We need a tracked fruit-picking robot for growers who can't find pickers any more. It drives down the alley between trellised rows, picks round fruit of about 70 mm from the row on one side, and lays it in crates that it carries. The fruit hangs 1.1 to 1.8 m up and up to 0.9 m from the middle of the alley. I want 1,000 fruit an hour. It carries three Euro crates of 400 x 300 x 220 mm, 60 kg of fruit in all. Growers will change grippers, so make the tool mount to ISO 9409-1-31.5-4-M5, good for 1 kg.

The alleys are 1.2 m wide. Parked, it has to fit our trailer: 2.0 m long, 2.0 m high and 500 kg empty. Loaded, keep the average ground pressure under 20 kPa, because the soil is wet at harvest, and keep 150 mm clear under the belly. It should climb 15 degrees and do at least 2 km/h. We already own 48 V chargers. It has to work four hours on a charge; allow an average of 900 W. It lives outdoors in rain, dust and sun up to 40 °C. People walk in the same rows, so I want emergency stops to ISO 13850, and it must stop for anyone in front of it or behind it.

We'll build 20 a year. Parts and labour should stay under 45,000 euros each. How it's made and who makes it is up to you.

**Design reasoning**

## What the row asks for

The pieces add up to about 400 kg: chassis 311, drive shafts 15, three picking units of 25.15 each. That is over my first budget of 350 kg, so I size everything for 400 kg plus 60 kg of fruit: 460 × 9.81 = 4,510 N.

- **Slope.** At 15° with rolling resistance of 0.1: 4,510 × (0.259 + 0.097) = 1,600 N.
- **Turning on the spot.** With friction of 0.6 over 825 mm of contact, scrub and rolling come to about 915 N a track.
- **Pressure.** 4,510 N / (2 × 0.18 × 0.825 m²) = 15.2 kPa.

## From the fruit to the crate

A pick takes about 6.7 s of axis motion: two waist swings of 260° (1.4 s each), 300 mm of reach each way (0.6 s each), closing and opening the gripper (0.6 s each), and about 1.5 s to approach, twist and lower. With starts, stops and looking I count 8 s.

| Choice | Options | Outcome |
|---|---|---|
| Number of arms | one: 450 fruit/h; two: 900; three: 1,350; four | Three. Units stand 538 apart, so a fourth makes the robot 2.3 m long. |
| Height | fixed shoulder, or a lift | Lift. A shoulder at 1,229 mm serves the crate, but fruit at 1.8 m puts the wrist 543 mm away, and the links span 455. |
| Across the robot | fixed waist, or a slide | Slide. From the picking position the crate's middle is at least 516 mm away. With the tool pointing down near the crate's floor, the arm covers about 365. |
| Crates | behind the arms, or in a well between the fenders | Well. Each arm has its own crate close by, and the length stays under 2 m. |

The columns rise through the fender nearest the crop, at x = 310. The well is 440 wide for crates of 400.

## One screw axis, used twice

Lift and reach share one extruded section, 82 × 94, and the same carriage, head block, end block and motor neck. The cost aim decides this: 120 of each milled piece a year instead of two sets of 60. A 16 × 10 ball screw drives each axis, and two 15 mm rails with four guide blocks guide it. The lift travels 550 mm, the reach 407.

With the arm drawn in and stretched inward, a lift carriage sees about 73 N m. Its blocks are 68 mm apart, so each takes 73 / 0.068 / 2 = 540 N sideways. The weight also hangs about 130 mm behind the screw, which adds 257 × 0.13 / 0.068 / 2 = 246 N square to the rail's seat. Both are small against 11.4 kN.

A ball screw runs back under load, so both motors have a holding brake. Without one on the 200 W reach motor, only friction and the motor's shorted windings would slow the slide with power off on a slope, and its 14 kg could run into someone or pinch a hand. The brake holds the motor's rated 0.64 N m, which is 0.64 × 2π / 0.010 = 400 N at the slide, against 35 N on the slope. It adds about 0.4 kg to each beam. Each servo drive has two brake outputs, one for the lift and one for the reach.

## What each axis needs and has

| Axis | Needs | Has |
|---|---|---|
| Track | 76 N m on the slope (1,600 / 2 × 0.0955); 87 turning | 90 rated, 220 peak |
| Lift | 26.15 kg × 9.81 = 257 N | 700 N |
| Reach | 14 kg on the slope: 35 N, plus 70 N at 5 m/s² | 350 N |
| Shoulder | 22 N m, arm level with 1 kg | 24 rated, 54 peak |
| Elbow | 9 N m | 24 rated |
| Wrist pitch | 2.6 N m | 3 |

The shoulder figure is 9.81 × (1.35 × 0.12 + 2.7 × 0.29 + 1.0 × 0.50 + 0.3 × 0.60 + 1 × 0.66), with estimated masses.

Waist, shoulder and elbow are one size of joint: frameless motor, 100:1 strain wave reducer and brake in an 88 mm barrel, with the driver board behind them. At 70 % efficiency, 24 N m asks 0.34 N m of a 0.5 N m motor. The brake's 0.6 N m holds 60 N m through the gear. The wrists are sealed geared servos, bought whole.

In the gripper a nut pushes both fingers with 170 N. Each gets 85 N on an 11 mm lever and presses with 85 × 11 / 65 = 14 N. The cups face each other on a fruit of 72 mm.

## Tracks, hull and deck

Each track runs over four road rollers, one upper roller, a raised sprocket in front and an idler behind. A 1 kW motor and a 40:1 worm reducer sit inside the hull and give 75 rpm, or 2.7 km/h. One M12 screw moves the idler's fork to tension the track.

The rollers are acetal. At 60 °C in the sun a 49.2 mm seat grows by about 0.2 mm, and a plain press fit would let go, so the bearings sit in tolerance rings.

The hull is a folded channel of 2.5 mm S355 with its floor at 200. Each track frame hangs on two outriggers. An outrigger brings 1.13 kN × 0.105 m + 0.68 kN × 0.28 m = 309 N m, or 1.4 kN a bolt. So the bolts straddle a bulkhead, and the lower pair sits 24 mm above the hull's underside.

The deck is a welded frame of 40 mm tube. A pedestal of 100 × 100 × 3 tube carries each column.

## Making 20 a year

| Pieces | Material | Process |
|---|---|---|
| Hull, its walls | S355 sheet | laser, fold, weld |
| Deck frame, pedestals, track frames | S235 | saw, laser, weld |
| Fenders, cowl, nose, hatches | aluminium 5052, mostly 2 mm | laser, fold, weld |
| Columns, beams | aluminium 6063 | extrude, mill |
| Carriages, necks, arm links, barrels | aluminium 6061 | mill or turn |
| Rollers, idlers | acetal | turn |
| Sprockets | wear steel 450 HB | laser, drill |
| Joint caps, covers, fingers | PA12 | sinter |

Moulds for fenders would serve 40 pieces a year, so the outside is flat facets that fold. The skin is aluminium, to keep a margin under the trailer's 500 kg: a fender weighs about 4 kg, and would weigh 12 in steel.

Columns and beams take 4.4 m of section a robot, 88 m a year. That die is the tooling I accept.

## Power, stopping and moving cables

The 48 V, 80 Ah pack stores 3.84 kWh. Three stop buttons, a laser scanner at each end and a radio stop act on a safety relay. All drives brake first; half a second later torque and contactors drop and the brakes close.

Drag chains bend at radius 60. That is 8.6 diameters for the 7 mm supply, which needs 7.5, and 12 for the 5 mm data cable, which needs 10. From the arm's plug the leads run through hollow joints.

Rain leaves through drains in every hull bay. Hatches sit on foam, and air comes in through a filtered fan.

## Assembly and service

1. Weld and coat the hull, track frames and deck.
2. Fit reducers, wheels and track frames.
3. Screw on the deck, then lower the battery and the two electrics plates through their hatches.
4. Fit the skin, then the tracks and side plates.
5. Build columns, beams and arms on the bench and bolt them on.

The battery (270 × 500) lifts out through a 336 × 530 opening, once the beams above it are raised.

## Check against the brief

| Target | Verdict |
|---|---|
| 1,000 fruit/h | to be tested; 1,350 estimated |
| Fruit at 1.1 to 1.8 m, 0.9 m out | met by geometry; the shoulder travels from 1,229 to 1,779, and with the waist out at x = 464 a level tool puts the wrist at most 340 mm away, of 455 |
| 70 mm fruit | to be tested |
| Three crates, 60 kg | open: crates of 400 fit the well of 440, but the charge socket stands 2 mm from the rear crate when that is centred, and nothing centres it. Side guides must be added, which also keep the crates off the service sockets, 5 mm away |
| Tool mount, 1 kg | mount met, four M5 on 31.5; 1 kg not shown yet: shoulder at 22 of 24 N m, wrist at 2.6 of 3, by estimated masses. The drawn pieces' masses must go into both sums; if they exceed a rating, the arm must get lighter or that drive stronger |
| 1.2 m alley | met: 1,042 over screw heads and beam ends, arms drawn in |
| 2.0 m long, 2.0 m high | met: about 1,780 with the last arm's cables, and 1,814 |
| 500 kg | met: about 400 |
| 20 kPa | met: 15.2 |
| 150 mm clearance | met: 190 under the scanners, 194 under the hull's screw heads |
| 15°, 2 km/h | met: 76 of 90 N m; 2.7 km/h |
| 48 V, four hours at 900 W | to be tested: 4.3 h from the full pack, so it must drain to 6 %; if a worn pack can't, a larger one is needed. Whether your chargers suit LiFePO4 and the 30 A socket is still to be asked |
| Rain, dust, 40 °C | to be tested; the screw axes are open by 13.5 mm on both sides of their cover strips, and these slots need seals first |
| ISO 13850, stopping for people | to be tested; with power off the reach slide's brake holds 400 N, and the slope asks 35 |
| 45,000 euros | not costed; shared axis pieces, one joint size and folded sheet serve it, but quotes and labour hours must be added up before release |

Trade-offs, and what they leave open:
- The arms' ranges overlap, so software must keep neighbours apart. It has yet to be proved.
- The hull's thin wall depends on bulkhead and floor at the outrigger bolts. Its stress there, with the weight shared unevenly, must be worked out before the hull is released.
- The cable troughs' M5 screws have a short grip and rely on thread locker.

design.py (build123d, millimetres) builds the pieces and their assembly, and ends with product, the parts list, where each made piece names the folder of its shop programs. Its other words: bodies: what moves as one, the first standing still; joins: how the copies of a body hold; joints: a tree, each at 0 in the pose drawn; loops: pins that close a linkage; couples: gears, screws, belts and cables; rolls: how it runs on the floor; cables: drawn only; order: each copy with the way it comes from, and how far; show: about six seconds of the product at work; along: threaded on before the wire is fixed; carries: the load of its use; yearly: how many are made in a year; spec: the ratings, loads, sizes and flows of such a product; drives: what moves each axis; tools: tool points with their payload. Part 1 of 5:

FILE: design.py
"""Tracked picking robot: a battery crawler with three lift columns, each with a reach slide and a six-axis arm.

The front is -y. The arms pick on the +x side and put the fruit down in crates, which stand in the well between the fenders.
"""

import math
from collections import defaultdict

from build123d import *


# Hull
HULL_HALF, HULL_T, HULL_FLANGE = 300, 2.5, 40
HULL_FRONT, HULL_REAR, HULL_LOW, HULL_TOP = -650, 840, 200, 535
WALL, FLOOR = HULL_HALF - HULL_T, HULL_LOW + HULL_T
BULKHEAD_YS, BULKHEAD_TOP = (-250, 330), 380
DECK_BOLTS = [(side * 322, y) for side in (-1, 1) for y in (-590, -120, 480, 790)]
FAN_Z, FAN_SIZE, FAN_HOLES, FAN_T, FILTER_T = 430, 120, 105, 25, 10  # 120 mm fan behind its filter
OUTLET_XS, OUTLET_Z, OUTLET_T = (-90, 90), 450, 14
HULL_DRAINS = [(side * 275, y) for side in (-1, 1) for y in (-625, -225, 305, 815)]  # in each bay
SCANNER_Z, SCANNER_SIZE, SCANNER_HOLES = 250, 80, 96  # one hangs on each end of the hull and looks along the row at shin height
ISOLATOR_X, ISOLATOR_Z, ISOLATOR_BODY, ISOLATOR_HOLES, ISOLATOR_STUDS = -230, 330, (52, 45), 52, 28  # on the rear, clear of the crates
BATTERY_Y, BATTERY_WIDE, BATTERY_LONG, BATTERY_HIGH = 40, 270, 500, 220
BATTERY_STOP_LONG, BATTERY_STOP_HIGH, BATTERY_PLAY, BAR_T = 200, 25, 2, 5

# Nose
NOSE_HALF, NOSE_T, NOSE_FRONT, NOSE_LEDGE = 313, 2, -817, 25
CHIN_TOP, CHIN_LOW, CHIN_BACK = 417, 275, -694
NOSE_SCREW_X, NOSE_SCREW_ZS = 280, (310, 500)
GRILLE_TOP, GRILLE_LOW, GRILLE_WIDE, GRILLE_NARROW, GRILLE_T = 38, 144, 390, 190, 2  # measured down the chin
GRILLE_STUDS = [(side * x, v) for side in (-1, 1) for x, v in ((165, GRILLE_TOP + 11), (82, GRILLE_LOW - 11))]

# Deck
DECK_HALF, DECK_FRONT, DECK_REAR, DECK_T = 495, -680, 860, 1.5
TUBE, TUBE_WALL, TUBE_R = 40, 1.5, 3
DECK_Z = HULL_TOP + TUBE + DECK_T
CROSS_YS = (BATTERY_Y - 305, BATTERY_Y + 305)  # the battery lifts out between the cross tubes
SIDE_TUBE, END_TUBE = DECK_REAR - DECK_FRONT, 2 * DECK_HALF
INNER_TUBE, CROSS_TUBE = SIDE_TUBE - 2 * TUBE, 2 * DECK_BOLTS[-1][0] - TUBE
SLEEVE_D, SLEEVE_WALL, SLEEVE_HOLE = 12, 2, 12.2  # round the deck bolts
RIB_LONG = DECK_HALF - 1.5 * TUBE - DECK_BOLTS[-1][0]  # under the pedestals
WELL_RIB_X, WELL_RIB_HIGH, WELL_RIB_T = 190, 25, 3  # beside the hatches, under the crates
BAYS = {
    "Front rib": (DECK_FRONT + TUBE, CROSS_YS[0] - TUBE / 2),
    "Middle rib": (CROSS_YS[0] + TUBE / 2, CROSS_YS[1] - TUBE / 2),
    "Rear rib": (CROSS_YS[1] + TUBE / 2, DECK_REAR - TUBE),
}
POST_WALL, POST_R = 3, 5  # square tube of the pedestals and outriggers
FENDER_HALF, FENDER_TOP, FENDER_KNEE, FENDER_SHOULDER, WELL_HALF = 498, 700, 630, 432, 220
SKIN_T, FENDER_FLANGE = 2, 26
FENDER_FRONT = DECK_FRONT + 8
FENDER_SCREWS = [(side * 204, y) for side in (-1, 1) for y in (-620, -150, 300, 810)]
TAB_X, TAB_YS, TAB_WIDE, TAB_T = 440, (-620, 220, 805), 40, 4  # they hold a fender's outer edge down
COWL_NOSE, COWL_SLOPE = -838, 30
COWL_SCREWS = [(x, DECK_FRONT + 22) for x in (-150, 0, 150)]
COWL_RIB_X = 295  # the ribs stand on the nose's ledge and the deck's edge
BAND_T, BAND_BORDER = 2, 9
BAND_STUDS = [(x, v) for x in (-390, 0, 390) for v in (35, 105)]
COVERS = {  # width and length
    "Front hatch": (376, 350), "Battery hatch": (376, 570), "Rear hatch": (376, 450), "Service lid": (160, 120),
}
HATCH_YS = {"Front hatch": -460, "Battery hatch": BATTERY_Y, "Rear hatch": 590}
CRATE, CRATE_YS, CRATE_PLAY = (400, 300, 220), (-486, 40, 590), 2  # Euro crates stand between the troughs
CRATE_STOP, CRATE_STOP_T, CRATE_STOP_LONG = 25, 3, 240  # stock angle
LID_Y, CHARGE_LID_Y = 121, 510  # behind each column and by the charge socket
COVER_RIM, COVER_T, COVER_PITCH, FOAM_T, COVER_GAP = 20, 2, 150, 6, 4  # a cover stops on its nuts, with the foam squeezed by a third
SOCKET_YS, SOCKET_Z = (35, 85), 668  # beside each column
CHARGE_Y, CHARGE_Z = 575, 620
LAMP_Y, LAMP_Z = 68, 648
STOP_X, STOP_Z, FRONT_STOP_Y, FRONT_STOP_UP = 340, 640, -570, 40  # two on the rear, and one on the arms' side at the front
ANTENNA_X, ANTENNA_Y, AERIAL_Y = 395, 420, -130
PEDESTAL_WAY_X, FENDER_WAY, CHAIN_GLAND_X, CHARGE_WAY_Y = 282, (262, 85), 410, 490  # cable ways, beside each column
DRAIN_X = 350  # of the pedestals, outside the hull

# Tracks
TRACK_X, TRACK_WIDE, TRACK_PITCH, CARCASS, LUG = 405, 180, 60, 14, 16
SPROCKET_Y, SPROCKET_Z, SPROCKET_R, SPROCKET_TEETH, SPROCKET_T = -490, 365, 88.5, 10, 20
ROLLER_R, ROLLER_YS = 55, (-265, 10, 285, 560)
ROLLER_Z = ROLLER_R + CARCASS + LUG
IDLER_Y, IDLER_Z, IDLER_R = 660, 265, 105
TOP_ROLLER_Y = 80
WHEEL_HALF, WHEEL_GROOVE, WHEEL_GROOVE_DEEP = 52, 29, 24
AXLE_D, WHEEL_BEARING_D, WHEEL_BEARING_W = 20, 47, 14  # bearing 6204
WHEEL_SEAT, WHEEL_FLOAT = 49.2, 0.3  # a tolerance ring keeps its grip, and the shoulders stay clear of the bearings, as the acetal grows in the sun
FRAME_HALF, FRAME_T = 56, 5
FRAME_OUT = FRAME_HALF + FRAME_T
AXLE_BAR, AXLE_END, AXLE_THREAD, AXLE_HOLE, COLLAR_D, WHEEL_BORE = 25, FRAME_HALF - 0.2, 23, 12.5, 28, 41
OUTRIGGER, OUTRIGGER_Z, FLANGE_T, FLANGE_SIZE = 60, 280, 12, (110, 148)
FLANGE_BOLTS = (40, 112)  # close beside the bulkhead and above the floor, which stiffen the hull's wall
OUTRIGGER_LONG = TRACK_X + FRAME_HALF - HULL_HALF - FLANGE_T
SIDE_PLATE_GAP, SIDE_PLATE_T, SIDE_POST_D = 35, 3, 16
STRIP_SCREWS = [(-420, 262), (10, 160)]
SIDE_PLATE_SCREWS = [*STRIP_SCREWS, (-330, 350), (250, 335), (500, 175), (715, 305)]
JACK_BAR, JACK_LONG, LUG_Y, JACK_BAR_Y = (15, 30), 100, IDLER_Y - 179.5, IDLER_Y - 117.5  # one screw pushes the idler's fork
IDLER_SLACK, IDLER_TAKE_UP, FORK_T = 40, 25, 5
SHAFT_IN, SHAFT_STEP, HUB_X, HUB_END, SHAFT_END = 188.5, 300.5, 370, 420.5, 459  # from the middle of the hull
SHAFT_KEYS, KEY_LONG, KEY_DEEP, HUB_KEYWAY = ((245, 12.5), (395, 15)), 40, 4, 18.3  # DIN 6885 8 x 7
SHAFT_BAR, SHAFT_THREAD = 35, 22
HUB_PCD, UNIT_BOLTS, CAP_T = 72, 83, 2  # flanged unit UCF206
WORM_HALF, WORM_RISE, WORM_FACE, WORM_PCD, WORM_RATIO = 53, 63, 95, 95, 40  # worm reducer size 063
WORM_X = WALL - WORM_HALF

# Screw axes. Their origin is the screw's shoulder; z runs away from the motor and y to the open side.
BODY_HALF, BODY_BACK, BODY_SEAT, BODY_LIP, BODY_START, BODY_MOUTH = 41, -69, -51, 25, 26, 30.5
COLUMN_END, BEAM_END = 904, 621
BODY_SCREWS = [(side * x, y) for side in (-1, 1) for x, y in ((16, -58), ((BODY_HALF + BODY_MOUTH) / 2, 20))]
BODY_DOWELS, BODY_DOWEL_DEEP = [(side * 24, -64) for side in (-1, 1)], 8  # they set both bearing blocks in line with the rails
RAIL_X, RAIL_H, RAIL_PITCH, RAIL_FIRST, RAIL_END = 19.5, 28, 60, 58, 14  # profile rail 15
SEAT_IN, SEAT_OUT, SEAT_SHOULDER, SEAT_STOCK = RAIL_X - 9.5, RAIL_X + 7.5, 3, 0.5  # each rail lies against a milled shoulder
COLUMN_HOLES, BEAM_HOLES = 14, 10
GUIDE_Z, GUIDE_HOLES = 34, 26
CARRIAGE_HALF, EAR_Y, EAR_X, EAR_Z, BRIDGE_T = 66, 31, 23.25, 52, 14
EAR_DOWELS = [(side * EAR_X, side * 36) for side in (-1, 1)]
DOWEL_SLOT = 1  # a dowel's slot is so much longer than it is wide
CARRIAGE_FOOT, CARRIAGE_SIDE, CHANNEL_HALF, BRIDGE_Y = 36.3, 28.5, 18, 21
NUT_D, NUT_PCD, LEAD = 28, 38, 10  # ball screw 16 x 10
END_T, TAIL_SEAT, HEAD_BOSS, MOTOR_SIZE, MOTOR_PCD, MOTOR_FACE = 16, 2.5, -14, 60, 70, -86  # 60 mm servo flange
NECK_WINDOW, NECK_WINDOW_Z = (32, 38), -53
NECK_FLOOR = NECK_WINDOW_Z + NECK_WINDOW[1] / 2  # level with the sills, so that rain runs off
THRUST_D, THRUST_WIDE, NECK_NIP, SCREW_SEAL = 28, 16, 0.3, (10, 22, 7)  # the neck stands on the bearings, clear of the head block
CLAMP_X, CLAMP_ZS = 11, (-65, -41.5)  # screws of the coupling
LIFT_MOTOR_LONG, REACH_MOTOR_LONG = 108, 108  # both with a brake
STRIP_HALF, STRIP_T, STRIP_SCREW_X = 17, 3, 12
BUFFER_AT, BUFFER_LONG, BUFFER_POST = (EAR_X, 20), 20, 150  # the post keeps a hand's room of 100 under the trough (ISO 13854)
OVERRUNS, SWITCH_PAST = {COLUMN_END: 3, BEAM_END: 8}, 1  # from the end of the range to the buffer, and to the switch
DUCT_Y, DUCT_FLOOR = -57.5, -64
BEAM_DRAIN, BEAM_DRAIN_Y, BEAM_DRAIN_INSET = 8, -20, 15  # at both ends of a beam's lower wall
SWITCH_X, SWITCH_RISE, SWITCH_EYE, GUIDE_STEEL = 5.5, 8, 22, 19.7  # it looks at the guide blocks' steel from 1.3 mm

# Picking units
COLUMN_X, COLUMN_YS = 310, (-398, 140, 678)
BEAM_ZS = (1240, 1126, 1024)
FOOT_SIZE, FOOT_T, FOOT_BOLTS, FOOT_Y, PAD_T, PEDESTAL = 144, 12, 120, -22, 10, 100
PEDESTAL_HIGH, FOOT_SINK, COLLAR_T = FENDER_TOP - FOOT_T - PAD_T - DECK_Z, 6, 2
COLUMN_Z = FENDER_TOP + END_T + COLUMN_END
TABLE_T, TABLE_UP, TABLE_DOWN, TABLE_SCREW_X = 41, 62, 140, 30
TABLE_HALF = BODY_HALF - 2  # it passes the chain's bracket on the column's side
BEAM_FACE = EAR_Y + TABLE_T
BEAM_X, REACH_AT = -111, 525
TROUGH_FROM, TROUGH_TO, TROUGH_TOP, TROUGH_LOW, TROUGH_WIDE, TROUGH_T = -435, 180, -56, -142, 160, 2  # from the table's middle
TROUGH_SCREW_ZS, TROUGH_WAY, TROUGH_HOLE = (75, 122), (-59, -119), 30
SHELF_T, SHELF_WIDE, SHELF_HIGH, SHELF_TOP, SHELF_LONG, ARM_OFFSET, ARM_INSET = 10, 105, 130, 52, 180, 48, 44
SHELF_DRAIN = 4
CHAIN_END, CHAIN_END_HALF, CHAIN_AXIS, CHAIN_SCREWS, CHAIN_Y = 40, 18, 13, (10, 30), 51  # end link of a drag chain
LIFT_CHAIN_R, LIFT_CHAIN_LONG, LIFT_CHAIN_FIXED, LIFT_CHAIN_DROP = 60, 840, 1060, 95  # its arch clears the table at the top of the stroke
LIFT_CHAIN_LEGS = LIFT_CHAIN_LONG - math.pi * LIFT_CHAIN_R
LIFT_CHAIN_X = -TABLE_HALF - CHAIN_AXIS
REACH_CHAIN_R, REACH_CHAIN_BEND, REACH_CHAIN_FIXED, REACH_CHAIN_MOVING = 60, 160, 230, 20
BRACKET_OUT = LIFT_CHAIN_X + 2 * LIFT_CHAIN_R - BODY_HALF  # from a chain bracket's back to its end link's screws
REACH_CHAIN_Y = EAR_Y + SHELF_T + BRACKET_OUT  # the loop rises from the trough behind beam and shelf

# Arm joints. Their origin is the reducer's seat; z points to the output.
BARREL_R, BARREL_FRONT, BARREL_STEP, BARREL_REAR, CAP_END = 44, 18.5, -52, -58, -92
CAP_BORE, CAP_PLAY, FOOT_PLAY, CAP_SPOT = 42.2, 0.3, 0.03, 0.8  # radius of the bore over a barrel's spigot
GLAND_DEEP, GLAND_WIDE, GLAND_LAND = 1.55, 2.7, 1.7  # groove for an O-ring of 2 mm, from the bore that it seals
REDUCER_BODY, REDUCER_PCD, OUTPUT_D, OUTPUT_PCD, OUTPUT_Z, INPUT_Z, INPUT_PCD = 64, 74, 54, 40, 20, -35.5, 25.5  # size 17
REDUCER_HOLES, REDUCER_RATIO, LINK_FACE, LINK_FLOOR = 12, 100, 19.4, 24
STATOR_D, STATOR_Z, ROTOR_BORE, ROTOR_END = 60, -38.5, 33, -51
TAIL_D, TAIL_BORE, TAIL_FLAT, TAIL_END = 19, 16, 8.9, -72.6  # the flat drives the brake's disc
BRAKE_PCD, BRAKE_FRONT, BRAKE_END, BRAKE_EAR = 71, -55, -67, 3
BOARD_Z, BOARD_D, BOARD_T, BOARD_HOLE, BOARD_NOTCH, NOTCH_X, CAP_POST = -81, 79, 1.6, 14, 15, 36, 6
DISC_Z, DISC_T, ROTOR_DISC, OUTPUT_DISC = -78.6, 1, (31, 45), (15.2, 29.5)  # the encoders' magnet discs, one inside the other
ROTOR_GRUB_Z, OUTPUT_GRUB_Z, ROTOR_HUB_R, OUTPUT_HUB_R = -69.4, -75.3, 13.5, 11.5
MOTOR_LEAD, MOTOR_PINS, BRAKE_LEAD, BRAKE_PINS = (27.5, -40), (-12.5, -30.5), (26, 135), (0, 31)  # leads and their sockets under the board
MOTOR_PEG, MOTOR_PEG_D = 4.32, 3  # Micro-Fit 3.0 socket, ahead of its pins
BUS_MOUTH, BUS_ANGLES, CAN_XS = 21, (150, 210), (23, -26)  # sockets on the board: from the neck, and from the tube
TUBE_D, TUBE_BORE, TUBE_HEAD, TUBE_END, BUSH_D = 15, 13, 20, -80.4, 24  # cable tube and bush; the plugs pass them
NECK_Z, NECK_R, NECK_SCREWS, NECK_DOWEL, NECK_HOLE = -26, 26, (20, 14), 12.5, 14
NECK_WAY, NECK_SLOT, PASSAGE_X, PASSAGE = 33.5, (28, 12), 35.2, (12, 8, 20)  # the leads' way inside the barrel's wall
WAIST_STEP, WAIST_HEIGHT, SHOULDER_RISE, ARM_FOOT_PCD = -43, 132, 90, 110
ARM_SOCKET_Z, ARM_SOCKET_SEAT, ARM_SOCKETS = -108, 47.5, ((90, 22), (-90, 16))  # angle and thread of the feed and the service socket
HUB_D, HUB_TOP, DRUM_LONG, DRUM_PCD = 70, 31, 40, 71
UPPER_ARM, FOREARM, LINK_HALF, LINK_IN, LINK_OUT, COVER_OUT = 235, 220, 25, 4, 36, 44
LINK_ROUND, LINK_ROOM, LINK_WALL, LINK_FOAM, LINK_GAP = 8, 2 * BARREL_R + 3, 4, 2, 1.4
COVER_SCREWS, COVER_BOSS = [(-30, 0), *[(x, y) for x in (52, UPPER_ARM - 52) for y in (-12, 12)], (UPPER_ARM + 30, 0)], 6
WRIST_R, WRIST_REAR, WRIST_FRONT, WRIST_OUT, WRIST_NECK = 27, -29, 39, 52, 40
BRANCH_R, BRANCH_BORE, BRANCH_BLEND, WRIST_BORE, WRIST_CAP = 24, 32, 4, 20.7, 7
SERVO_D, SERVO_REAR, SERVO_SCREW_Z, SERVO_HOLLOW, SPIGOT_D, SPIGOT_LONG, SLIP = 46, -6, 22, 8, 40, 12, 0.03
TOOL_FACE, TOOL_PCD, TOOL_PILOT = 44, 31.5, 20  # tool flange ISO 9409-1-31.5-4-M5
ADAPTER_T, ADAPTER_BOSS, GRIPPER_SCREWS = WRIST_OUT - TOOL_FACE, 2, (22, 35)
PIVOT_X, PIVOT_Z, GRIP_PIN_X, GRIP_STROKE = 17, 62, 6, 9
GRIP_MOTOR_Z, GRIP_NUT_Z = 42, PIVOT_Z - GRIP_STROKE / 2
GRIP_NUT, GRIP_NUT_LONG, FINGER_PAD_D, FINGER_PAD_T = 8, 18, 11, 3
GRIP_CLIP_Z = GRIP_NUT_Z + GRIP_NUT / 2 + GRIP_STROKE + 0.5  # a clip on the screw ends the opening
FRUIT_D, FRUIT_Z, CUP_D, CUP_SLOPE, CUP_OPEN = 72, 127, 34, 17, 22.5  # the cups face each other on such a fruit, with the fingers so far open
CAMERA_Y, CAMERA_Z, CAMERA_BRACKET, CAMERA_SIZE = 42, 38, 6, 42
CAMERA_WAY, CAMERA_LOOP = ((8, 5), 35), 82  # a point of the lead's way out of the gripper and its slope

ARM_AXES = ("waist", "shoulder", "elbow", "wrist pitch", "wrist yaw", "tool roll")
POSE = (-70, -3, -141, 119, 70, -95)

# Electrics
STRAP_YS, STRAP_T, STRAP_STUD_X = (BATTERY_Y - 130, BATTERY_Y + 130), 2, 157
STRAP_GAP = 1  # a strap's feet stand clear of the floor, so that the nuts pull it down on the battery
PANEL_WIDE, PANEL_T, PANEL_Z = 326, 3, FLOOR + 20
PANELS = {"Electronics plate": ("Rear hatch", 400), "Traction plate": ("Front hatch", 290)}  # each lifts out through its hatch; its length
CASES = {  # length, width, height, places on the plate
    "Electronics plate": {
        "Servo drive": (120, 40, 110, [(80, -160), (80, -115), (80, -70)]),
        "Arm converter": (130, 80, 40, [(80, 0)]),
        "Converter": (110, 70, 35, [(-85, 60)]),
        "Contactor": (50, 50, 65, [(-118, -155), (-118, -100)]),
        "Precharge relay": (30, 30, 35, [(-36, -170)]),
        "Precharge resistor": (50, 16, 16, [(-38, -128)]),
        "Main fuse": (80, 35, 35, [(-100, -42)]),
        "Converter fuse": (50, 25, 25, [(-118, 0)]),
        "Charge fuse": (50, 25, 25, [(-38, -76)]),
        "Safety relay": (100, 45, 110, [(-85, 140)]),
    },
    "Traction plate": {
        "Traction controller": (180, 130, 55, [(-50, 65)]),
        "Computer": (150, 110, 60, [(-65, -70)]),
        "Brake chopper": (60, 110, 45, [(112, 60)]),
        "Radio stop": (70, 50, 30, [(100, -70)]),
    },
}
CASE_LUG = 8
POWER_BOARD_AT, POWER_BOARD, POWER_BOARD_HOLES, POWER_BOARD_RISE = (80, 115), (160, 110), (150, 100), 10
POWER_PLUGS = {
    "plus": (-66, 15), "minus": (-66, -15), "24 V": (-55, 44), "computer": (-35, 44), "relay": (-15, 44), "fan": (5, 44), "arms 24 V": (38, 44), "converter": (-50, -44),
    **{f"drive {k + 1}": (-24 + 26 * k, -44) for k in range(3)}, **{f"arm {k + 1}": (68, 26 * (k - 1)) for k in range(3)},
}

COARSE = {2: 0.4, 3: 0.5, 4: 0.7, 5: 0.8, 6: 1, 8: 1.25, 10: 1.5, 12: 1.75}
CLEAR = {2: 2.4, 3: 3.4, 4: 4.5, 5: 5.5, 6: 6.6, 8: 9, 10: 11, 12: 13.5}
WIDE_CLEAR = 3.6  # ISO 273 coarse, for the M3 screws of the upper arm's long sintered cover
WASHER_T, LEAD_IN = 1.6, 0.5
EDGE_BREAK = 0.3  # on the cut edges of sheet that a hand meets
CLINCH_HOLE = {4: 5.4, 5: 6.4, 6: 8.7}
UP = (Align.CENTER, Align.CENTER, Align.MIN)
DOWN = (Align.CENTER, Align.CENTER, Align.MAX)
SIDES = (-1, 1)
X, Y, Z = Vector(1, 0, 0), Vector(0, 1, 0), Vector(0, 0, 1)


# ---------------------------------------------------------------- sketching and features


def at(point, axis=Z, across=None):
    """A place whose own z points along axis, and whose own x points across."""
    return Location(Plane(origin=point, x_dir=across, z_dir=axis))


def polar(radius, angle):
    return radius * math.cos(math.radians(angle)), radius * math.sin(math.radians(angle))


def circle_of(pcd, count, z=0, start=0, axis=Z):
    """Places on a bolt circle."""
    return [at((*polar(pcd / 2, start + k * 360 / count), z), axis) for k in range(count)]


def round_about(radius, z, angles):
    """Places on a cylinder, pointing outward."""
    return [at((*polar(radius, a), z), (*polar(1, a), 0)) for a in angles]


def corners(wide, high):
    return [(u * wide / 2, v * high / 2) for u, v in ((1, 1), (-1, 1), (-1, -1), (1, -1))]


def mirrored(half):
    """A whole outline from its right half."""
    return [*half, *[(-p[0], *p[1:]) for p in reversed(half) if p[0]]]


def outline(points, plane=Plane.XY):
    """A closed outline. A third number rounds that corner or, if it is negative, chamfers it."""
    area = sum(a[0] * b[1] - a[1] * b[0] for a, b in zip(points, [*points[1:], points[0]]))
    with BuildSketch() as sketch:
        Polygon(*[p[:2] for p in points[:: 1 if area > 0 else -1]], align=None)
        for u, v, size in (p for p in points if len(p) > 2 and p[2]):
            (fillet if size > 0 else chamfer)(sketch.vertices().sort_by_distance((u, v, 0))[0], abs(size))
    return plane * sketch.sketch


def rounded(points, radius):
    return [p if len(p) > 2 else (*p, radius) for p in points]


def half_section(points):
    """The section of a turned piece, from radii and heights."""
    return outline(points, Plane.XZ)


def shifted(points, by):
    """An open line moved to its left."""
    lefts = [Vector(a[1] - b[1], b[0] - a[0]).normalized() for a, b in zip(points, points[1:])]
    pairs = zip([lefts[0], *lefts], [*lefts, lefts[-1]])
    return [tuple(Vector(*p) + (a + b) * (by / (1 + a.dot(b))))[:2] for p, (a, b) in zip(points, pairs)]


def folded(points, thickness, plane):
    """The section of a bent sheet that lies to the left of the points; inside radius one thickness."""
    turns = [(b[0] - a[0]) * (c[1] - b[1]) - (b[1] - a[1]) * (c[0] - b[0]) for a, b, c in zip(points, points[1:], points[2:])]
    outer = [0, *[thickness * (2 if turn > 0 else 1) for turn in turns], 0]
    inner = [0, *[thickness * (1 if turn > 0 else 2) for turn in turns], 0]
    right = [(*p, r) for p, r in zip(points, outer)]
    left = [(*p, r) for p, r in zip(shifted(points, thickness), inner)]
    return outline(right + left[::-1], plane)


def dowel_slot(pair, d, play=SLIP, longer=DOWEL_SLOT):
    """A dowel's slot at the first of two places; it points at the second."""
    first, second = map(Plane, pair)
    with BuildSketch(Plane(first.origin, x_dir=second.origin - first.origin, z_dir=first.z_dir)) as slot:
        SlotCenterToCenter(longer, d + play)
    return slot.sketch


def slot_and_hole(pair, d, depth):
    """For a pair of dowels: the hole places the piece, and the slot clocks it."""
    extrude(dowel_slot(pair, d), -depth, mode=Mode.SUBTRACT)
    drill(pair[1:], d + SLIP, depth)


def rod(d, low, high, mode=Mode.ADD):
    with Locations((0, 0, low)):
        Cylinder(d / 2, high - low, align=UP, mode=mode)


def block(xs, ys, zs, mode=Mode.ADD):
    with Locations((sum(xs) / 2, sum(ys) / 2, sum(zs) / 2)):
        Box(abs(xs[1] - xs[0]), abs(ys[1] - ys[0]), abs(zs[1] - zs[0]), mode=mode)


def drill(places, d, depth):
    if places:
        with Locations(*places):
            Cylinder(d / 2, depth, align=DOWN, mode=Mode.SUBTRACT)


def tap(places, size, depth):
    """A blind thread; its core hole runs three pitches further."""
    drill(places, size, depth)
    drill(places, round(size - COARSE[size], 1), depth + 3 * COARSE[size])


def countersink(places, size, depth):
    """A clearance hole for an ISO 10642 screw."""
    drill(places, CLEAR[size], depth)
    with Locations(*places):
        Cone(0, 1.12 * size, 1.12 * size, align=DOWN, mode=Mode.SUBTRACT)


def seat(places, d, depth):
    """A bore with a lead-in."""
    drill(places, d, depth)
    with Locations(*places):
        Cone(d / 2 - LEAD_IN, d / 2 + LEAD_IN, 2 * LEAD_IN, align=DOWN, mode=Mode.SUBTRACT)


def break_edges(sheet, thickness, size, welded=lambda edge: False):
    """Chamfers the cut outline of a folded sheet on both faces, but for the edges named as welded."""
    faces = defaultdict(list)
    for face in sheet.faces():
        for edge in face.outer_wire().edges():
            faces[edge].append(face.normal_at(edge @ 0.5))
    square = [edge for edge, normals in faces.items() if len(normals) == 2 and abs(normals[0].dot(normals[1])) < 0.1]
    if size:
        chamfer([edge for edge in square if abs(edge.length - thickness) > 0.01 and not welded(edge)], size)


def hexagon(flats, low, high, mode=Mode.ADD):
    with BuildSketch(Plane.XY.offset(low)) as sketch:
        RegularPolygon(flats / 2, 6, major_radius=False)
    extrude(sketch.sketch, amount=high - low, mode=mode)


def box_tube(size, wall, radius, length):
    """Square steel tube along z."""
    with BuildPart() as tube:
        with BuildSketch():
            RectangleRounded(size, size, radius)
            RectangleRounded(size - 2 * wall, size - 2 * wall, radius - wall, mode=Mode.SUBTRACT)
        extrude(amount=length)
    return tube.part


def ring(bore, outside, low, high):
    with BuildPart() as part:
        rod(outside, low, high)
        rod(bore, low, high, Mode.SUBTRACT)
        chamfer(part.edges().filter_by(GeomType.CIRCLE), min(0.3, (high - low) / 8))
    return part.part


# ---------------------------------------------------------------- hull and nose


def outrigger_bolts(side, x):
    return [at((side * x, y + u, OUTRIGGER_Z + v), -side * X) for y in BULKHEAD_YS for u, v in corners(*FLANGE_BOLTS)]


def reducer_bolts(side):
    return [at((side * HULL_HALF, SPROCKET_Y + u, SPROCKET_Z + v), side * X) for u, v in (polar(WORM_PCD / 2, 45 + 90 * k) for k in range(4))]


def strap_studs(z):
    return [Pos(side * STRAP_STUD_X, y, z) for y in STRAP_YS for side in SIDES]


def panel_y(name):
    return HATCH_YS[PANELS[name][0]]


def panel_mounts(name):
    return corners(PANEL_WIDE - 20, PANELS[name][1] - 20)


def fan_screws(z=0):
    return [Pos(u, v, z) for u, v in corners(FAN_HOLES, FAN_HOLES)]


def scanner_screws(z=0):
    return [Pos(side * SCANNER_HOLES / 2, 0, z) for side in SIDES]


def isolator_screws(z=0):
    return [Pos(u, v, z) for u, v in corners(ISOLATOR_HOLES, ISOLATOR_HOLES)]


def make_hull(broken=EDGE_BREAK):
    half = [(HULL_HALF, HULL_LOW), (HULL_HALF, HULL_TOP - HULL_T), (HULL_HALF + HULL_FLANGE, HULL_TOP - HULL_T)]
    with BuildPart() as hull:
        extrude(folded([*[(-x, z) for x, z in half[::-1]], *half], HULL_T, Plane.XZ.offset(-HULL_FRONT)), HULL_REAR - HULL_FRONT, dir=Y)
        break_edges(hull, HULL_T, broken)
        for side in SIDES:
            drill([at((side * HULL_HALF, SPROCKET_Y, SPROCKET_Z), side * X)], 80.4, HULL_T)  # the reducer's spigot
            drill(reducer_bolts(side), CLEAR[8], HULL_T)
            drill(outrigger_bolts(side, WALL), CLEAR[12], HULL_T)
        drill([(x, y, HULL_TOP) for x, y in DECK_BOLTS], 8, HULL_T)
        drill(strap_studs(FLOOR), 6, HULL_T)
        drill([(x, panel_y(name) + y, FLOOR) for name in PANELS for x, y in panel_mounts(name)], CLEAR[6], HULL_T)
        drill([(x, y, FLOOR) for x, y in HULL_DRAINS], 8, HULL_T)
    return hull.part


def hull_wall(top):
    """A plate across the hull, standing in the xz plane."""
    return outline(mirrored([(WALL, FLOOR, HULL_T + 0.2), (WALL, top)]), Plane.XZ)


def end_wall(air_ways):
    """An end of the hull, with the holes of its scanner and of the fan or the outlets."""
    scanner = at((0, 0, SCANNER_Z), -Y, X)
    with BuildPart() as plate:
        extrude(hull_wall(HULL_TOP), HULL_T, dir=Y)
        drill(air_ways, FAN_SIZE - 6, HULL_T)
        drill([way * screw for way in air_ways for screw in fan_screws()], CLINCH_HOLE[4], HULL_T)
        drill([scanner], 20, HULL_T)
        drill([scanner * screw for screw in scanner_screws()], CLINCH_HOLE[5], HULL_T)
    return plate.part


def make_hull_front():
    with BuildPart() as plate:
        add(end_wall([at((0, 0, FAN_Z), -Y, X)]))
        drill([at((side * NOSE_SCREW_X, 0, z), -Y) for side in SIDES for z in NOSE_SCREW_ZS], 8, HULL_T)
    return plate.part


def make_hull_rear():
    isolator = at((ISOLATOR_X, 0, ISOLATOR_Z), -Y, X)
    with BuildPart() as plate:
        add(end_wall([at((x, 0, OUTLET_Z), -Y, X) for x in OUTLET_XS]))
        drill([isolator], ISOLATOR_BODY[0] + 1, HULL_T)
        drill([isolator * screw for screw in isolator_screws()], CLINCH_HOLE[5], HULL_T)
    return plate.part


def make_bulkhead():
    with BuildPart() as plate:
        extrude(hull_wall(BULKHEAD_TOP), HULL_T, dir=Y)
        with BuildSketch(Plane.XZ):
            with Locations((0, (FLOOR + BULKHEAD_TOP) / 2)):
                with GridLocations(170, 0, 3, 1):
                    RectangleRounded(130, 95, 25)
        extrude(amount=-HULL_T, mode=Mode.SUBTRACT)
    return plate.part


NOSE_LINE = [(NOSE_FRONT + NOSE_LEDGE, DECK_Z), (NOSE_FRONT, DECK_Z), (NOSE_FRONT, CHIN_TOP), (CHIN_BACK, CHIN_LOW), (HULL_FRONT, CHIN_LOW)]
CHIN = Plane((0, NOSE_FRONT, CHIN_TOP), x_dir=-X, z_dir=(0, CHIN_LOW - CHIN_TOP, NOSE_FRONT - CHIN_BACK))  # its y runs down the chin


def grille_outline(inset):
    return mirrored([(GRILLE_WIDE / 2 - 2.4 * inset, GRILLE_TOP + inset, 4), (GRILLE_NARROW / 2 - 0.4 * inset, GRILLE_LOW - inset, 4)])


def make_nose():
    with BuildPart() as nose:
        extrude(folded(NOSE_LINE, NOSE_T, Plane.YZ), NOSE_HALF - NOSE_T, both=True)
        extrude(outline(grille_outline(22), CHIN), -NOSE_T, mode=Mode.SUBTRACT)
        drill([CHIN.location * Pos(u, v) for u, v in GRILLE_STUDS], CLEAR[4], NOSE_T)
    return nose.part


def make_grille():
    with BuildPart() as grille:
        with BuildSketch():
            add(outline(grille_outline(0)))
            for k in range(6):  # air inlets
                length = 120 - 10 * k
                with Locations(*[(side * (length / 2 + 4), GRILLE_TOP + 28 + 10 * k) for side in SIDES]):
                    SlotOverall(length, 5, mode=Mode.SUBTRACT)
        extrude(amount=GRILLE_T)
        drill([(u, v, GRILLE_T) for u, v in GRILLE_STUDS], 4, GRILLE_T)
    return grille.part


def make_right_cheek(broken=EDGE_BREAK):
    side = [(NOSE_FRONT, DECK_Z - 1), *NOSE_LINE[2:], (HULL_FRONT, HULL_TOP - 5), (DECK_FRONT - 2, HULL_TOP - 5), (DECK_FRONT - 2, DECK_Z - 1)]
    with BuildPart() as cheek:
        extrude(folded([(NOSE_HALF, NOSE_FRONT), (NOSE_HALF, HULL_FRONT), (NOSE_SCREW_X - 15, HULL_FRONT)], NOSE_T, Plane.XY.offset(CHIN_LOW)), DECK_Z - CHIN_LOW, dir=Z)
        extrude(outline(side, Plane.YZ), NOSE_HALF, dir=X, mode=Mode.INTERSECT)
        block((0, NOSE_HALF), (HULL_FRONT - 5, HULL_FRONT), (CHIN_LOW, CHIN_LOW + 6), Mode.SUBTRACT)  # bend relief
        break_edges(cheek, NOSE_T, broken)
        drill([at((NOSE_SCREW_X, HULL_FRONT, z), Y) for z in NOSE_SCREW_ZS], CLINCH_HOLE[6], NOSE_T)
    return cheek.part


def make_left_cheek(broken=EDGE_BREAK):
    with BuildPart() as cheek:
        add(mirror(make_right_cheek(broken), Plane.YZ, mode=Mode.PRIVATE))
    return cheek.part


# ---------------------------------------------------------------- deck


def frame_tube(length, mitred=False, bolts=()):
    """A tube of the deck frame along z, from -length / 2; its long side is +x and its top is +y."""
    with BuildPart() as tube:
        with Locations((0, 0, -length / 2)):
            add(box_tube(TUBE, TUBE_WALL, TUBE_R, length))
        for end in SIDES if mitred else ():
            split(bisect_by=Plane((TUBE / 2, 0, end * length / 2), z_dir=(-1, 0, end)), keep=Keep.BOTTOM)
        drill([at((x, TUBE / 2, z), Y) for x, z in bolts], SLEEVE_HOLE, TUBE)
        drill([at((0, -TUBE / 2, length / 4), -Y)], 4, TUBE_WALL)  # vent
    return tube.part


DECK_MID = (DECK_FRONT + DECK_REAR) / 2


def make_side_tube():
    return frame_tube(SIDE_TUBE, mitred=True)


def make_end_tube():
    return frame_tube(END_TUBE, mitred=True)


def make_inner_tube():
    return frame_tube(INNER_TUBE, bolts=[(0, y - DECK_MID) for x, y in DECK_BOLTS if x > 0])


def make_cross_tube():
    return frame_tube(CROSS_TUBE)


def make_bolt_sleeve():
    with BuildPart() as sleeve:
        rod(SLEEVE_D, 0, TUBE)
        Hole(SLEEVE_D / 2 - SLEEVE_WALL)
    return sleeve.part


def flat_bar(long, high, thick=BAR_T):
    """On its edge, along x."""
    with BuildPart() as bar:
        Box(long, thick, high, align=UP)
    return bar.part


def make_pedestal_rib():
    return flat_bar(RIB_LONG, TUBE)


def well_rib(name):
    return flat_bar(BAYS[name][1] - BAYS[name][0], WELL_RIB_HIGH, WELL_RIB_T)


def make_front_rib():
    return well_rib("Front rib")


def make_middle_rib():
    return well_rib("Middle rib")


def make_rear_rib():
    return well_rib("Rear rib")


FENDER_WAY_YS = [y + FENDER_WAY[1] for y in COLUMN_YS]
DECK_GLANDS = {  # thread and places
    "Pedestal gland": (20, [(PEDESTAL_WAY_X, y) for y in COLUMN_YS]),
    "Fender gland": (32, [(FENDER_WAY[0], y) for y in (*FENDER_WAY_YS, CHARGE_WAY_Y)]),
    "Stop gland": (20, [(-FENDER_WAY[0], FENDER_WAY_YS[-1])]),
}
TABS = [(side * TAB_X, y) for side in SIDES for y in TAB_YS]
LIDS = [(COLUMN_X, y) for y in (CHARGE_LID_Y, *[y + LID_Y for y in COLUMN_YS])]


def cover_screws(name, x=0, y=0):
    """Evenly round the middle of the rim."""
    wide, long = (size - COVER_RIM for size in COVERS[name])
    across, along = math.ceil(wide / COVER_PITCH), math.ceil(long / COVER_PITCH)
    return [(x + wide * (i / across - 0.5), y + long * (j / along - 0.5)) for i in range(across + 1) for j in range(along + 1) if i in (0, across) or j in (0, along)]


def cover_opening(name):
    return outline(rounded(corners(*[size - 2 * COVER_RIM for size in COVERS[name]]), 10))


def hatch_screws():
    return [spot for name, y in HATCH_YS.items() for spot in cover_screws(name, 0, y)]


def lid_screws():
    return [spot for lid in LIDS for spot in cover_screws("Service lid", *lid)]


def make_deck_plate():
    with BuildPart() as plate:
        with BuildSketch():
            with Locations((0, DECK_MID)):
                RectangleRounded(2 * FENDER_HALF, DECK_REAR - DECK_FRONT, 3)
            for name, y in HATCH_YS.items():
                add(Pos(0, y) * cover_opening(name), mode=Mode.SUBTRACT)
        extrude(amount=-DECK_T)
        for thread, spots in DECK_GLANDS.values():
            drill(spots, thread + 0.3, DECK_T)
        drill([(DRAIN_X, y + FOOT_Y) for y in COLUMN_YS], 6, DECK_T)
        drill(FENDER_SCREWS, CLINCH_HOLE[5], DECK_T)
        drill(TABS, CLEAR[6], DECK_T)
        drill(COWL_SCREWS, 5, DECK_T)
        drill([*DECK_BOLTS, *hatch_screws()], CLINCH_HOLE[6], DECK_T)
    return plate.part


def make_pedestal():
    return box_tube(PEDESTAL, POST_WALL, POST_R, PEDESTAL_HIGH)


def make_pedestal_pad():
    with BuildPart() as pad:
        with BuildSketch():
            RectangleRounded(FOOT_SIZE + 4, FOOT_SIZE + 4, 8)
            RectangleRounded(50, 84, 12, mode=Mode.SUBTRACT)
        extrude(amount=-PAD_T)
        drill(corners(FOOT_BOLTS, FOOT_BOLTS), 8, PAD_T)
        drill([(side * FOOT_BOLTS / 2, 0) for side in SIDES], 5.98, PAD_T)  # dowels
    return pad.part


FENDER_LINE = [(FENDER_HALF, DECK_Z), (FENDER_HALF, FENDER_KNEE), (FENDER_SHOULDER, FENDER_TOP), (WELL_HALF, FENDER_TOP), (WELL_HALF, DECK_Z + SKIN_T), (WELL_HALF - FENDER_FLANGE, DECK_Z + SKIN_T)]
FENDER_SLOPE = (Vector(FENDER_SHOULDER, 0, FENDER_TOP) - Vector(FENDER_HALF, 0, FENDER_KNEE)).normalized()
FENDER_FITTINGS = {  # of the right fender: thread and places
    "Stop button": (22, [at(Vector(FENDER_HALF, FRONT_STOP_Y, FENDER_KNEE) + FRONT_STOP_UP * FENDER_SLOPE, Y.cross(FENDER_SLOPE))]),
    "Charge socket": (22, [at((WELL_HALF, CHARGE_Y, CHARGE_Z), -X, Y)]),
    "Service socket": (16, [at((WELL_HALF, y + v, SOCKET_Z), -X) for y in COLUMN_YS for v in SOCKET_YS]),
    "Warning lamp": (16, [at((WELL_HALF, LAMP_Y, LAMP_Z), -X)]),
    "Antenna": (16, [Pos(ANTENNA_X, ANTENNA_Y, FENDER_TOP)]),
    "Radio aerial": (16, [Pos(ANTENNA_X, AERIAL_Y, FENDER_TOP)]),
    "Chain gland": (25, [Pos(CHAIN_GLAND_X, y + CHAIN_Y, FENDER_TOP) for y in COLUMN_YS]),
}


def fender(broken):
    with BuildPart() as shell:
        extrude(folded(FENDER_LINE, SKIN_T, Plane.XZ.offset(-FENDER_FRONT)), DECK_REAR - FENDER_FRONT, dir=Y)
        break_edges(shell, SKIN_T, broken)
        drill([(x, y, DECK_Z + SKIN_T) for x, y in FENDER_SCREWS if x > 0], CLEAR[6], SKIN_T)
    return shell.part


def make_left_fender(broken=EDGE_BREAK):
    with BuildPart() as shell:
        add(mirror(fender(broken), Plane.YZ, mode=Mode.PRIVATE))
    return shell.part


def make_right_fender(broken=EDGE_BREAK):
    with BuildPart() as shell:
        add(fender(broken))
        with BuildSketch(Plane.XY.offset(FENDER_TOP)):
            with Locations(*[(COLUMN_X, y + FOOT_Y) for y in COLUMN_YS]):
                RectangleRounded(FOOT_SIZE + 6, FOOT_SIZE + 6, 9)
            with Locations(*LIDS):  # hand holes to the fittings inside
                add(cover_opening("Service lid"))
        extrude(amount=-SKIN_T, mode=Mode.SUBTRACT)
        drill([(x, y, FENDER_TOP) for x, y in lid_screws()], CLINCH_HOLE[6], SKIN_T)
        for thread, places in FENDER_FITTINGS.values():
            drill(places, thread + 0.3, SKIN_T)
    return shell.part


def make_fender_front():
    inside = shifted(FENDER_LINE, SKIN_T)
    with BuildPart() as plate:
        extrude(outline([inside[0], *rounded(inside[1:4], SKIN_T + 0.2), (inside[3][0], DECK_Z + 4), (inside[3][0] + 4, DECK_Z)], Plane.XZ), SKIN_T / 2, both=True)
    return plate.part


def make_fender_end():
    with BuildPart() as plate:
        add(make_fender_front())
        drill([at((STOP_X, -SKIN_T / 2, STOP_Z), -Y)], 22.3, SKIN_T)
    return plate.part


def make_fender_tab():
    """Its origin is the nut's hole, and x points to the fender's wall."""
    wall, half = FENDER_HALF - SKIN_T - TAB_X, TAB_WIDE / 2
    with BuildPart() as tab:
        extrude(outline([(-12, -half, 6), (wall, -half), (wall, half), (-12, half, 6)]), TAB_T)
        Hole(CLINCH_HOLE[5] / 2)
    return tab.part


COWL_LINE = [*FENDER_LINE[:3], *[(-x, z) for x, z in FENDER_LINE[2::-1]]]
COWL_FACE = Plane((0, COWL_NOSE, DECK_Z), x_dir=X, z_dir=(0, *polar(1, 180 - COWL_SLOPE)))  # its y runs up the slope
COWL_REAR = FENDER_FRONT - 2


def cowl_outline(inset):
    """The cowl's section as it lies on the sloping front."""
    line = [(x, (z - DECK_Z) / math.cos(math.radians(COWL_SLOPE))) for x, z in COWL_LINE]
    line = shifted(line, inset)
    return rounded([(line[0][0], inset), *line[1:-1], (line[-1][0], inset)], 4)


def make_cowl_hood(broken=EDGE_BREAK):
    """Its front edge is cut square to the sheet, so that the outer edge meets the front plate."""
    with BuildLine(Plane.XZ.offset(-COWL_REAR)) as line:
        FilletPolyline(*COWL_LINE, radius=2 * SKIN_T)
    strips = [split(Face.extrude(edge, (0, COWL_NOSE - COWL_REAR, 0)), COWL_FACE.offset(-SKIN_T), Keep.BOTTOM).face() for edge in line.edges()]
    with BuildPart() as hood:
        for strip in strips:
            middle = strip.center()
            add(Solid.thicken(strip, math.copysign(SKIN_T, strip.normal_at().dot(Vector(0, middle.Y, DECK_Z) - middle))))
        break_edges(hood, SKIN_T, broken, lambda edge: COWL_FACE.to_local_coords(edge @ 0.5).Z > -2 * SKIN_T)
    return hood.part


def make_cowl_front():
    with BuildPart() as plate:
        extrude(outline(cowl_outline(0)), -SKIN_T)
        drill(BAND_STUDS, CLEAR[5], SKIN_T)
    return plate.part


def make_cowl_back():
    inside = shifted(COWL_LINE, SKIN_T)
    edge = [(WELL_HALF - 30, DECK_Z), (WELL_HALF - 30, DECK_Z + 4.5), (WELL_HALF - 26, DECK_Z + 4.5), (WELL_HALF - 26, DECK_Z), inside[0], *rounded(inside[1:3], SKIN_T + 0.2)]
    with BuildPart() as wall:
        extrude(outline(mirrored(edge[1:]), Plane.XZ.offset(-COWL_REAR)), SKIN_T)
        extrude(folded([(COWL_REAR - SKIN_T, DECK_Z + 6), (COWL_REAR - SKIN_T, DECK_Z), (COWL_SCREWS[0][1] + 12, DECK_Z)], SKIN_T, Plane.YZ), WELL_HALF - 30, both=True)
        drill([(x, y, DECK_Z + SKIN_T) for x, y in COWL_SCREWS], CLEAR[5], SKIN_T)
    return wall.part

def make_cowl_rib():
    top, back = FENDER_TOP - SKIN_T, COWL_REAR - SKIN_T
    foot = COWL_NOSE + SKIN_T / polar(1, COWL_SLOPE)[0]
    head = foot + (top - DECK_Z) * math.tan(math.radians(COWL_SLOPE))
    with BuildPart() as rib:
        extrude(outline([(foot, DECK_Z, -3), (back, DECK_Z), (back, top, -3), (head, top, -3)], Plane.YZ), SKIN_T / 2, both=True)
    return rib.part


def make_front_band():
    with BuildPart() as band:
        extrude(outline(cowl_outline(BAND_BORDER)), BAND_T)
        drill([(u, v, BAND_T) for u, v in BAND_STUDS], 5, BAND_T)
    return band.part


def cover_plate(name):
    with BuildPart() as plate:
        with BuildSketch():
            RectangleRounded(*COVERS[name], COVER_RIM / 2)
            with Locations(*cover_screws(name)):
                Circle(CLEAR[6] / 2, mode=Mode.SUBTRACT)
        extrude(amount=COVER_T)
    return plate.part


def cover_gasket(name):
    """Soft closed-cell EPDM sponge, drawn as it is cut; its holes go round the nuts."""
    with BuildPart() as gasket:
        with BuildSketch():
            RectangleRounded(*[size - 1 for size in COVERS[name]], COVER_RIM / 2 - 0.5)
            add(cover_opening(name), mode=Mode.SUBTRACT)
            with Locations(*cover_screws(name)):
                Circle(5.6, mode=Mode.SUBTRACT)
        extrude(amount=FOAM_T)
    return gasket.part


def make_front_hatch():
    return cover_plate("Front hatch")


def make_front_hatch_gasket():
    return cover_gasket("Front hatch")


def make_battery_hatch():
    return cover_plate("Battery hatch")


def make_battery_hatch_gasket():
    return cover_gasket("Battery hatch")


def make_rear_hatch():
    return cover_plate("Rear hatch")


def make_rear_hatch_gasket():
    return cover_gasket("Rear hatch")


def crate_stop_section():
    """The crate stands at -y."""
    wide, thick = CRATE_STOP, CRATE_STOP_T
    return outline([(0, 0), (wide, 0), (wide, thick), (thick, thick), (thick, wide), (0, wide)], Plane.YZ)


def make_crate_stop():
    with BuildPart() as angle:
        extrude(crate_stop_section(), CRATE_STOP_LONG / 2, both=True)
    return angle.part


def make_service_lid():
    return cover_plate("Service lid")


def make_service_lid_gasket():
    return cover_gasket("Service lid")


# ---------------------------------------------------------------- electrics in the hull


def make_battery_strap():
    half = [(BATTERY_WIDE / 2 + 0.5, BATTERY_HIGH), (BATTERY_WIDE / 2 + 0.5, STRAP_GAP), (STRAP_STUD_X + 14, STRAP_GAP)]
    with BuildPart() as strap:
        extrude(folded([*[(-x, z) for x, z in half[::-1]], *half], STRAP_T, Plane.XZ), 20, both=True)
        drill([(side * STRAP_STUD_X, 0, STRAP_GAP + STRAP_T) for side in SIDES], 8, STRAP_T)
    return strap.part


def make_battery_stop():
    return flat_bar(BATTERY_STOP_LONG, BATTERY_STOP_HIGH)


PLATE_OF = {name: plate for plate, cases in CASES.items() for name in cases}


def case_lugs(name):
    return [(side * (CASES[PLATE_OF[name]][name][0] / 2 + CASE_LUG), 0) for side in SIDES]


def case_screws(name):
    return [(x + u, y + v) for x, y in CASES[PLATE_OF[name]][name][3] for u, v in case_lugs(name)]


def power_board_holes():
    return [(POWER_BOARD_AT[0] + u, POWER_BOARD_AT[1] + v) for u, v in corners(*POWER_BOARD_HOLES)]


def panel_plate(name):
    with BuildPart() as plate:
        with BuildSketch():
            RectangleRounded(PANEL_WIDE, PANELS[name][1], 10)
        extrude(amount=-PANEL_T)
        drill(panel_mounts(name), CLEAR[6], PANEL_T)
        drill([spot for case in CASES[name] for spot in case_screws(case)], CLINCH_HOLE[4], PANEL_T)
    return plate.part


def make_traction_plate():
    return panel_plate("Traction plate")


def make_electronics_plate():
    with BuildPart() as plate:
        add(panel_plate("Electronics plate"))
        drill(power_board_holes(), 3, PANEL_T)
    return plate.part


def make_power_board():
    with BuildPart() as board:
        with BuildSketch():
            Rectangle(*POWER_BOARD)
            with Locations(*corners(*POWER_BOARD_HOLES)):
                Circle(1.6, mode=Mode.SUBTRACT)
        extrude(amount=BOARD_T)
    return board.part


def cased(name):
    """A bought electric unit: a case with two screw lugs."""
    long, wide, high, _ = CASES[PLATE_OF[name]][name]
    with BuildPart() as case:
        Box(long, wide, high, align=UP)
        fillet(case.edges().filter_by(Axis.Z), 3 if name != "Contactor" else 20)
        chamfer(case.edges().group_by(Axis.Z)[-1], 1.5)
        Box(long + 4 * CASE_LUG, min(wide - 6, 20), 3, align=UP)
        drill([(u, v, 3) for u, v in case_lugs(name)], CLEAR[4], 3)
    return case.part


def make_battery():
    with BuildPart() as pack:
        Box(BATTERY_WIDE, BATTERY_LONG, BATTERY_HIGH, align=UP)
        fillet(pack.edges(), 8)
        with Locations(*[(side * 80, BATTERY_LONG / 2 - 45, BATTERY_HIGH) for side in SIDES]):  # terminals
            Cylinder(14, 12, align=UP)
        for side in SIDES:  # a handle for each of two bearers
            half = [(60, 0), (60, 48, 18), (0, 48), (0, 36), (48, 36, 6), (48, 0)]
            for hand in SIDES:
                extrude(outline([(hand * u, *rest) for u, *rest in half], Plane((0, side * (BATTERY_LONG / 2 - 45), BATTERY_HIGH), X, -Y)), 11, both=True)
    return pack.part


def make_fan():
    with BuildPart() as fan:
        with BuildSketch():
            RectangleRounded(FAN_SIZE, FAN_SIZE, 6)
            Circle(FAN_SIZE / 2 - 3, mode=Mode.SUBTRACT)
            Circle(22)
            with PolarLocations(38, 7):
                Rectangle(42, 12, rotation=15)
        extrude(amount=FAN_T)
        drill(fan_screws(FAN_T), CLEAR[4], FAN_T)
    return fan.part


def make_fan_filter():
    with BuildPart() as frame:
        with BuildSketch():
            RectangleRounded(FAN_SIZE + 4, FAN_SIZE + 4, 6)
            Circle(FAN_SIZE / 2 - 3, mode=Mode.SUBTRACT)
        extrude(amount=FILTER_T)
        with PolarLocations(0, 4, angular_range=180):
            Box(FAN_SIZE - 4, 2, 2, align=UP)
        drill(fan_screws(FILTER_T), CLEAR[4], FILTER_T)
    return frame.part


def make_outlet_filter():
    """Its slats shed the rain; y is up."""
    with BuildPart() as louvre:
        with BuildSketch():
            RectangleRounded(FAN_SIZE + 4, FAN_SIZE + 4, 6)
        extrude(amount=OUTLET_T)
        for k in range(8):
            top = 48 - 11 * k
            extrude(outline([(top, 0), (top - 8, 0), (top - 20, OUTLET_T), (top - 12, OUTLET_T)], Plane.YZ), 45, both=True, mode=Mode.SUBTRACT)
        drill(fan_screws(OUTLET_T), CLEAR[4], OUTLET_T)
    return louvre.part


def make_scanner():
    """It stands on its gasket, over the hole for its lead; its head is at +y."""
    half = SCANNER_SIZE / 2
    with BuildPart() as scanner:
        extrude(outline([(-half, 0), (half, 0), (half, SCANNER_SIZE, 30), (-half, SCANNER_SIZE, 30)], Plane.XZ), half / 2, both=True)
        Box(SCANNER_HOLES + 16, 24, 4, align=UP)
        with Locations(at((0, half / 2, half + 2), Y)):
            Cone(36, 30, half, align=UP)
        drill(scanner_screws(4), CLEAR[5], 4)
    return scanner.part


def panel_part(thread, behind, head):
    """A bought panel fitting: its head on z = 0, from radii and heights, and its threaded body below."""
    with BuildPart() as part:
        revolve(half_section([(0, -behind), (thread / 2, -behind), (thread / 2, 0), *head]), Axis.Z)
    return part.part


def make_service_socket():
    return panel_part(16, 10, [(11, 0), (11, 4), (9.5, 4), (9.5, 15, 2), (0, 15)])


def make_charge_socket():
    with BuildPart() as socket:
        add(panel_part(22, 15, [(22, 0), (22, 18, 3), (0, 18)]))
        with BuildSketch():
            RectangleRounded(66, 66, 8)
        extrude(amount=10)
    return socket.part


def make_warning_lamp():
    return panel_part(16, 14, [(10, 0), (10, 9, 5), (0, 9)])


def make_arm_socket():
    with BuildPart() as socket:
        add(panel_part(22, 14, [(14, 0), (14, 4), (10, 4), (10, 14, -0.5), (0, 14)]))
    return socket.part


def make_arm_plug():
    with BuildPart() as plug:
        revolve(half_section([(10, 4), (13, 4, -0.5), (13, 20, -1), (11.5, 20), (11.5, 40), (9, 48, 1), (0, 48), (0, 14), (10, 14)]), Axis.Z)
    return plug.part


def make_antenna():
    return panel_part(16, 12, [(26, 0), (26, 16, 12), (0, 16)])


def make_stop_button():
    with BuildPart() as button:
        add(panel_part(22, 47, [(14.75, 0), (14.75, 11), (9, 11), (9, 20), (20, 20, 1.5), (20, 39, 9), (0, 39)]))
    return button.part


def make_isolator():
    body, deep = ISOLATOR_BODY
    with BuildPart() as switch:
        add(panel_part(body, deep, [(20, 0), (20, 22, 3), (0, 22)]))
        with BuildSketch():
            RectangleRounded(66, 66, 8)
        extrude(amount=10)
        block((-6, 6), (-28, 28), (10, 30))
        with Locations(*[(side * ISOLATOR_STUDS / 2, 0, -deep) for side in SIDES]):  # M10 studs for the lugs
            Cylinder(5, 22, align=DOWN)
        drill(isolator_screws(10), CLEAR[5], 10)
    return switch.part


def make_gland(size):
    with BuildPart() as gland:
        add(panel_part(size, 8, [(0.5 * size, 5.5), (0.68 * size, 5.5), (0.68 * size, size + 10, 0.2 * size), (0, size + 10)]))
        hexagon(1.25 * size, 0, 3.5)
        Hole(0.35 * size)
    return gland.part


def make_panel_nut(size):
    with BuildPart() as nut:
        hexagon(1.2 * size, 0, 3)
        Hole(size / 2)
    return nut.part


MOUNT_THREADS = [Pos(0, 0, 20), at((0, 0, 0), -Z)]


def make_rubber_mount():
    with BuildPart() as mount:
        rod(20, 0, 20)
        drill(MOUNT_THREADS, 6, 8)
    return mount.part


# ---------------------------------------------------------------- track units
# Plates stand in the yz plane, about x = 0. Wheels and shafts lie along their own z.

WHEELS = [(ROLLER_YS[0], ROLLER_Z, ROLLER_R), (ROLLER_YS[-1], ROLLER_Z, ROLLER_R), (IDLER_Y, IDLER_Z, IDLER_R), (SPROCKET_Y, SPROCKET_Z, SPROCKET_R)]


def belt_runs(wheels=WHEELS):
    """For each wheel: the angles at which the track meets and leaves it, and the straight run that follows."""
    pairs = list(zip(wheels, [*wheels[1:], wheels[0]]))
    leaves = [math.degrees(math.atan2(b[1] - a[1], b[0] - a[0]) - math.acos((a[2] - b[2]) / math.dist(a[:2], b[:2]))) for a, b in pairs]
    runs = [math.sqrt(math.dist(a[:2], b[:2]) ** 2 - (a[2] - b[2]) ** 2) for a, b in pairs]
    return [(leaves[k - 1], leaves[k - 1] + (leaves[k] - leaves[k - 1]) % 360, runs[k]) for k in range(len(wheels))]


def on_track(along):
    """A place on the track's inner face, by the length along its cords; z points outward."""
    for (y, z, r), (meets, leaves, run) in zip(WHEELS, belt_runs()):
        arc = math.radians(leaves - meets) * (r + CARCASS / 2)
        if along <= arc + run:
            u, v = polar(1, meets + (leaves - meets) * min(along / arc, 1))
            past = max(along - arc, 0)
            return at((0, y + r * u - past * v, z + r * v + past * u), (0, u, v), X)
        along -= arc + run


TRACK_LONG = sum(run for _, _, run in belt_runs()) + sum(math.radians(b - a) * (w[2] + CARCASS / 2) for w, (a, b, _) in zip(WHEELS, belt_runs()))
TRACK_LINKS = round(TRACK_LONG / TRACK_PITCH)
SPROCKET_LEAVES, FRONT_RUN = belt_runs()[-1][1:]
TOP_RUN = belt_runs()[2][1]
TOP_ROLLER_Z = IDLER_Z + (IDLER_R - ROLLER_R - (TOP_ROLLER_Y - IDLER_Y) * polar(1, TOP_RUN)[0]) / polar(1, TOP_RUN)[1]
ROLLERS = [*[(y, ROLLER_Z) for y in ROLLER_YS], (TOP_ROLLER_Y, TOP_ROLLER_Z)]


def track_outline(out):
    with BuildSketch(Plane.YZ) as sketch:
        with BuildLine():
            arcs = [CenterArc((y, z), r + out, meets, leaves - meets) for (y, z, r), (meets, leaves, _) in zip(WHEELS, belt_runs())]
            for a, b in zip(arcs, [*arcs[1:], arcs[0]]):
                Line(a @ 1, b @ 0)
        make_face()
    return sketch.sketch


def track_block(xs, base, tip, low, high):
    with BuildPart() as piece:
        extrude(outline(mirrored([(base / 2, low), (tip / 2, high)]), Plane.YZ.offset(xs[0])), xs[1] - xs[0], dir=X)
    return piece.part
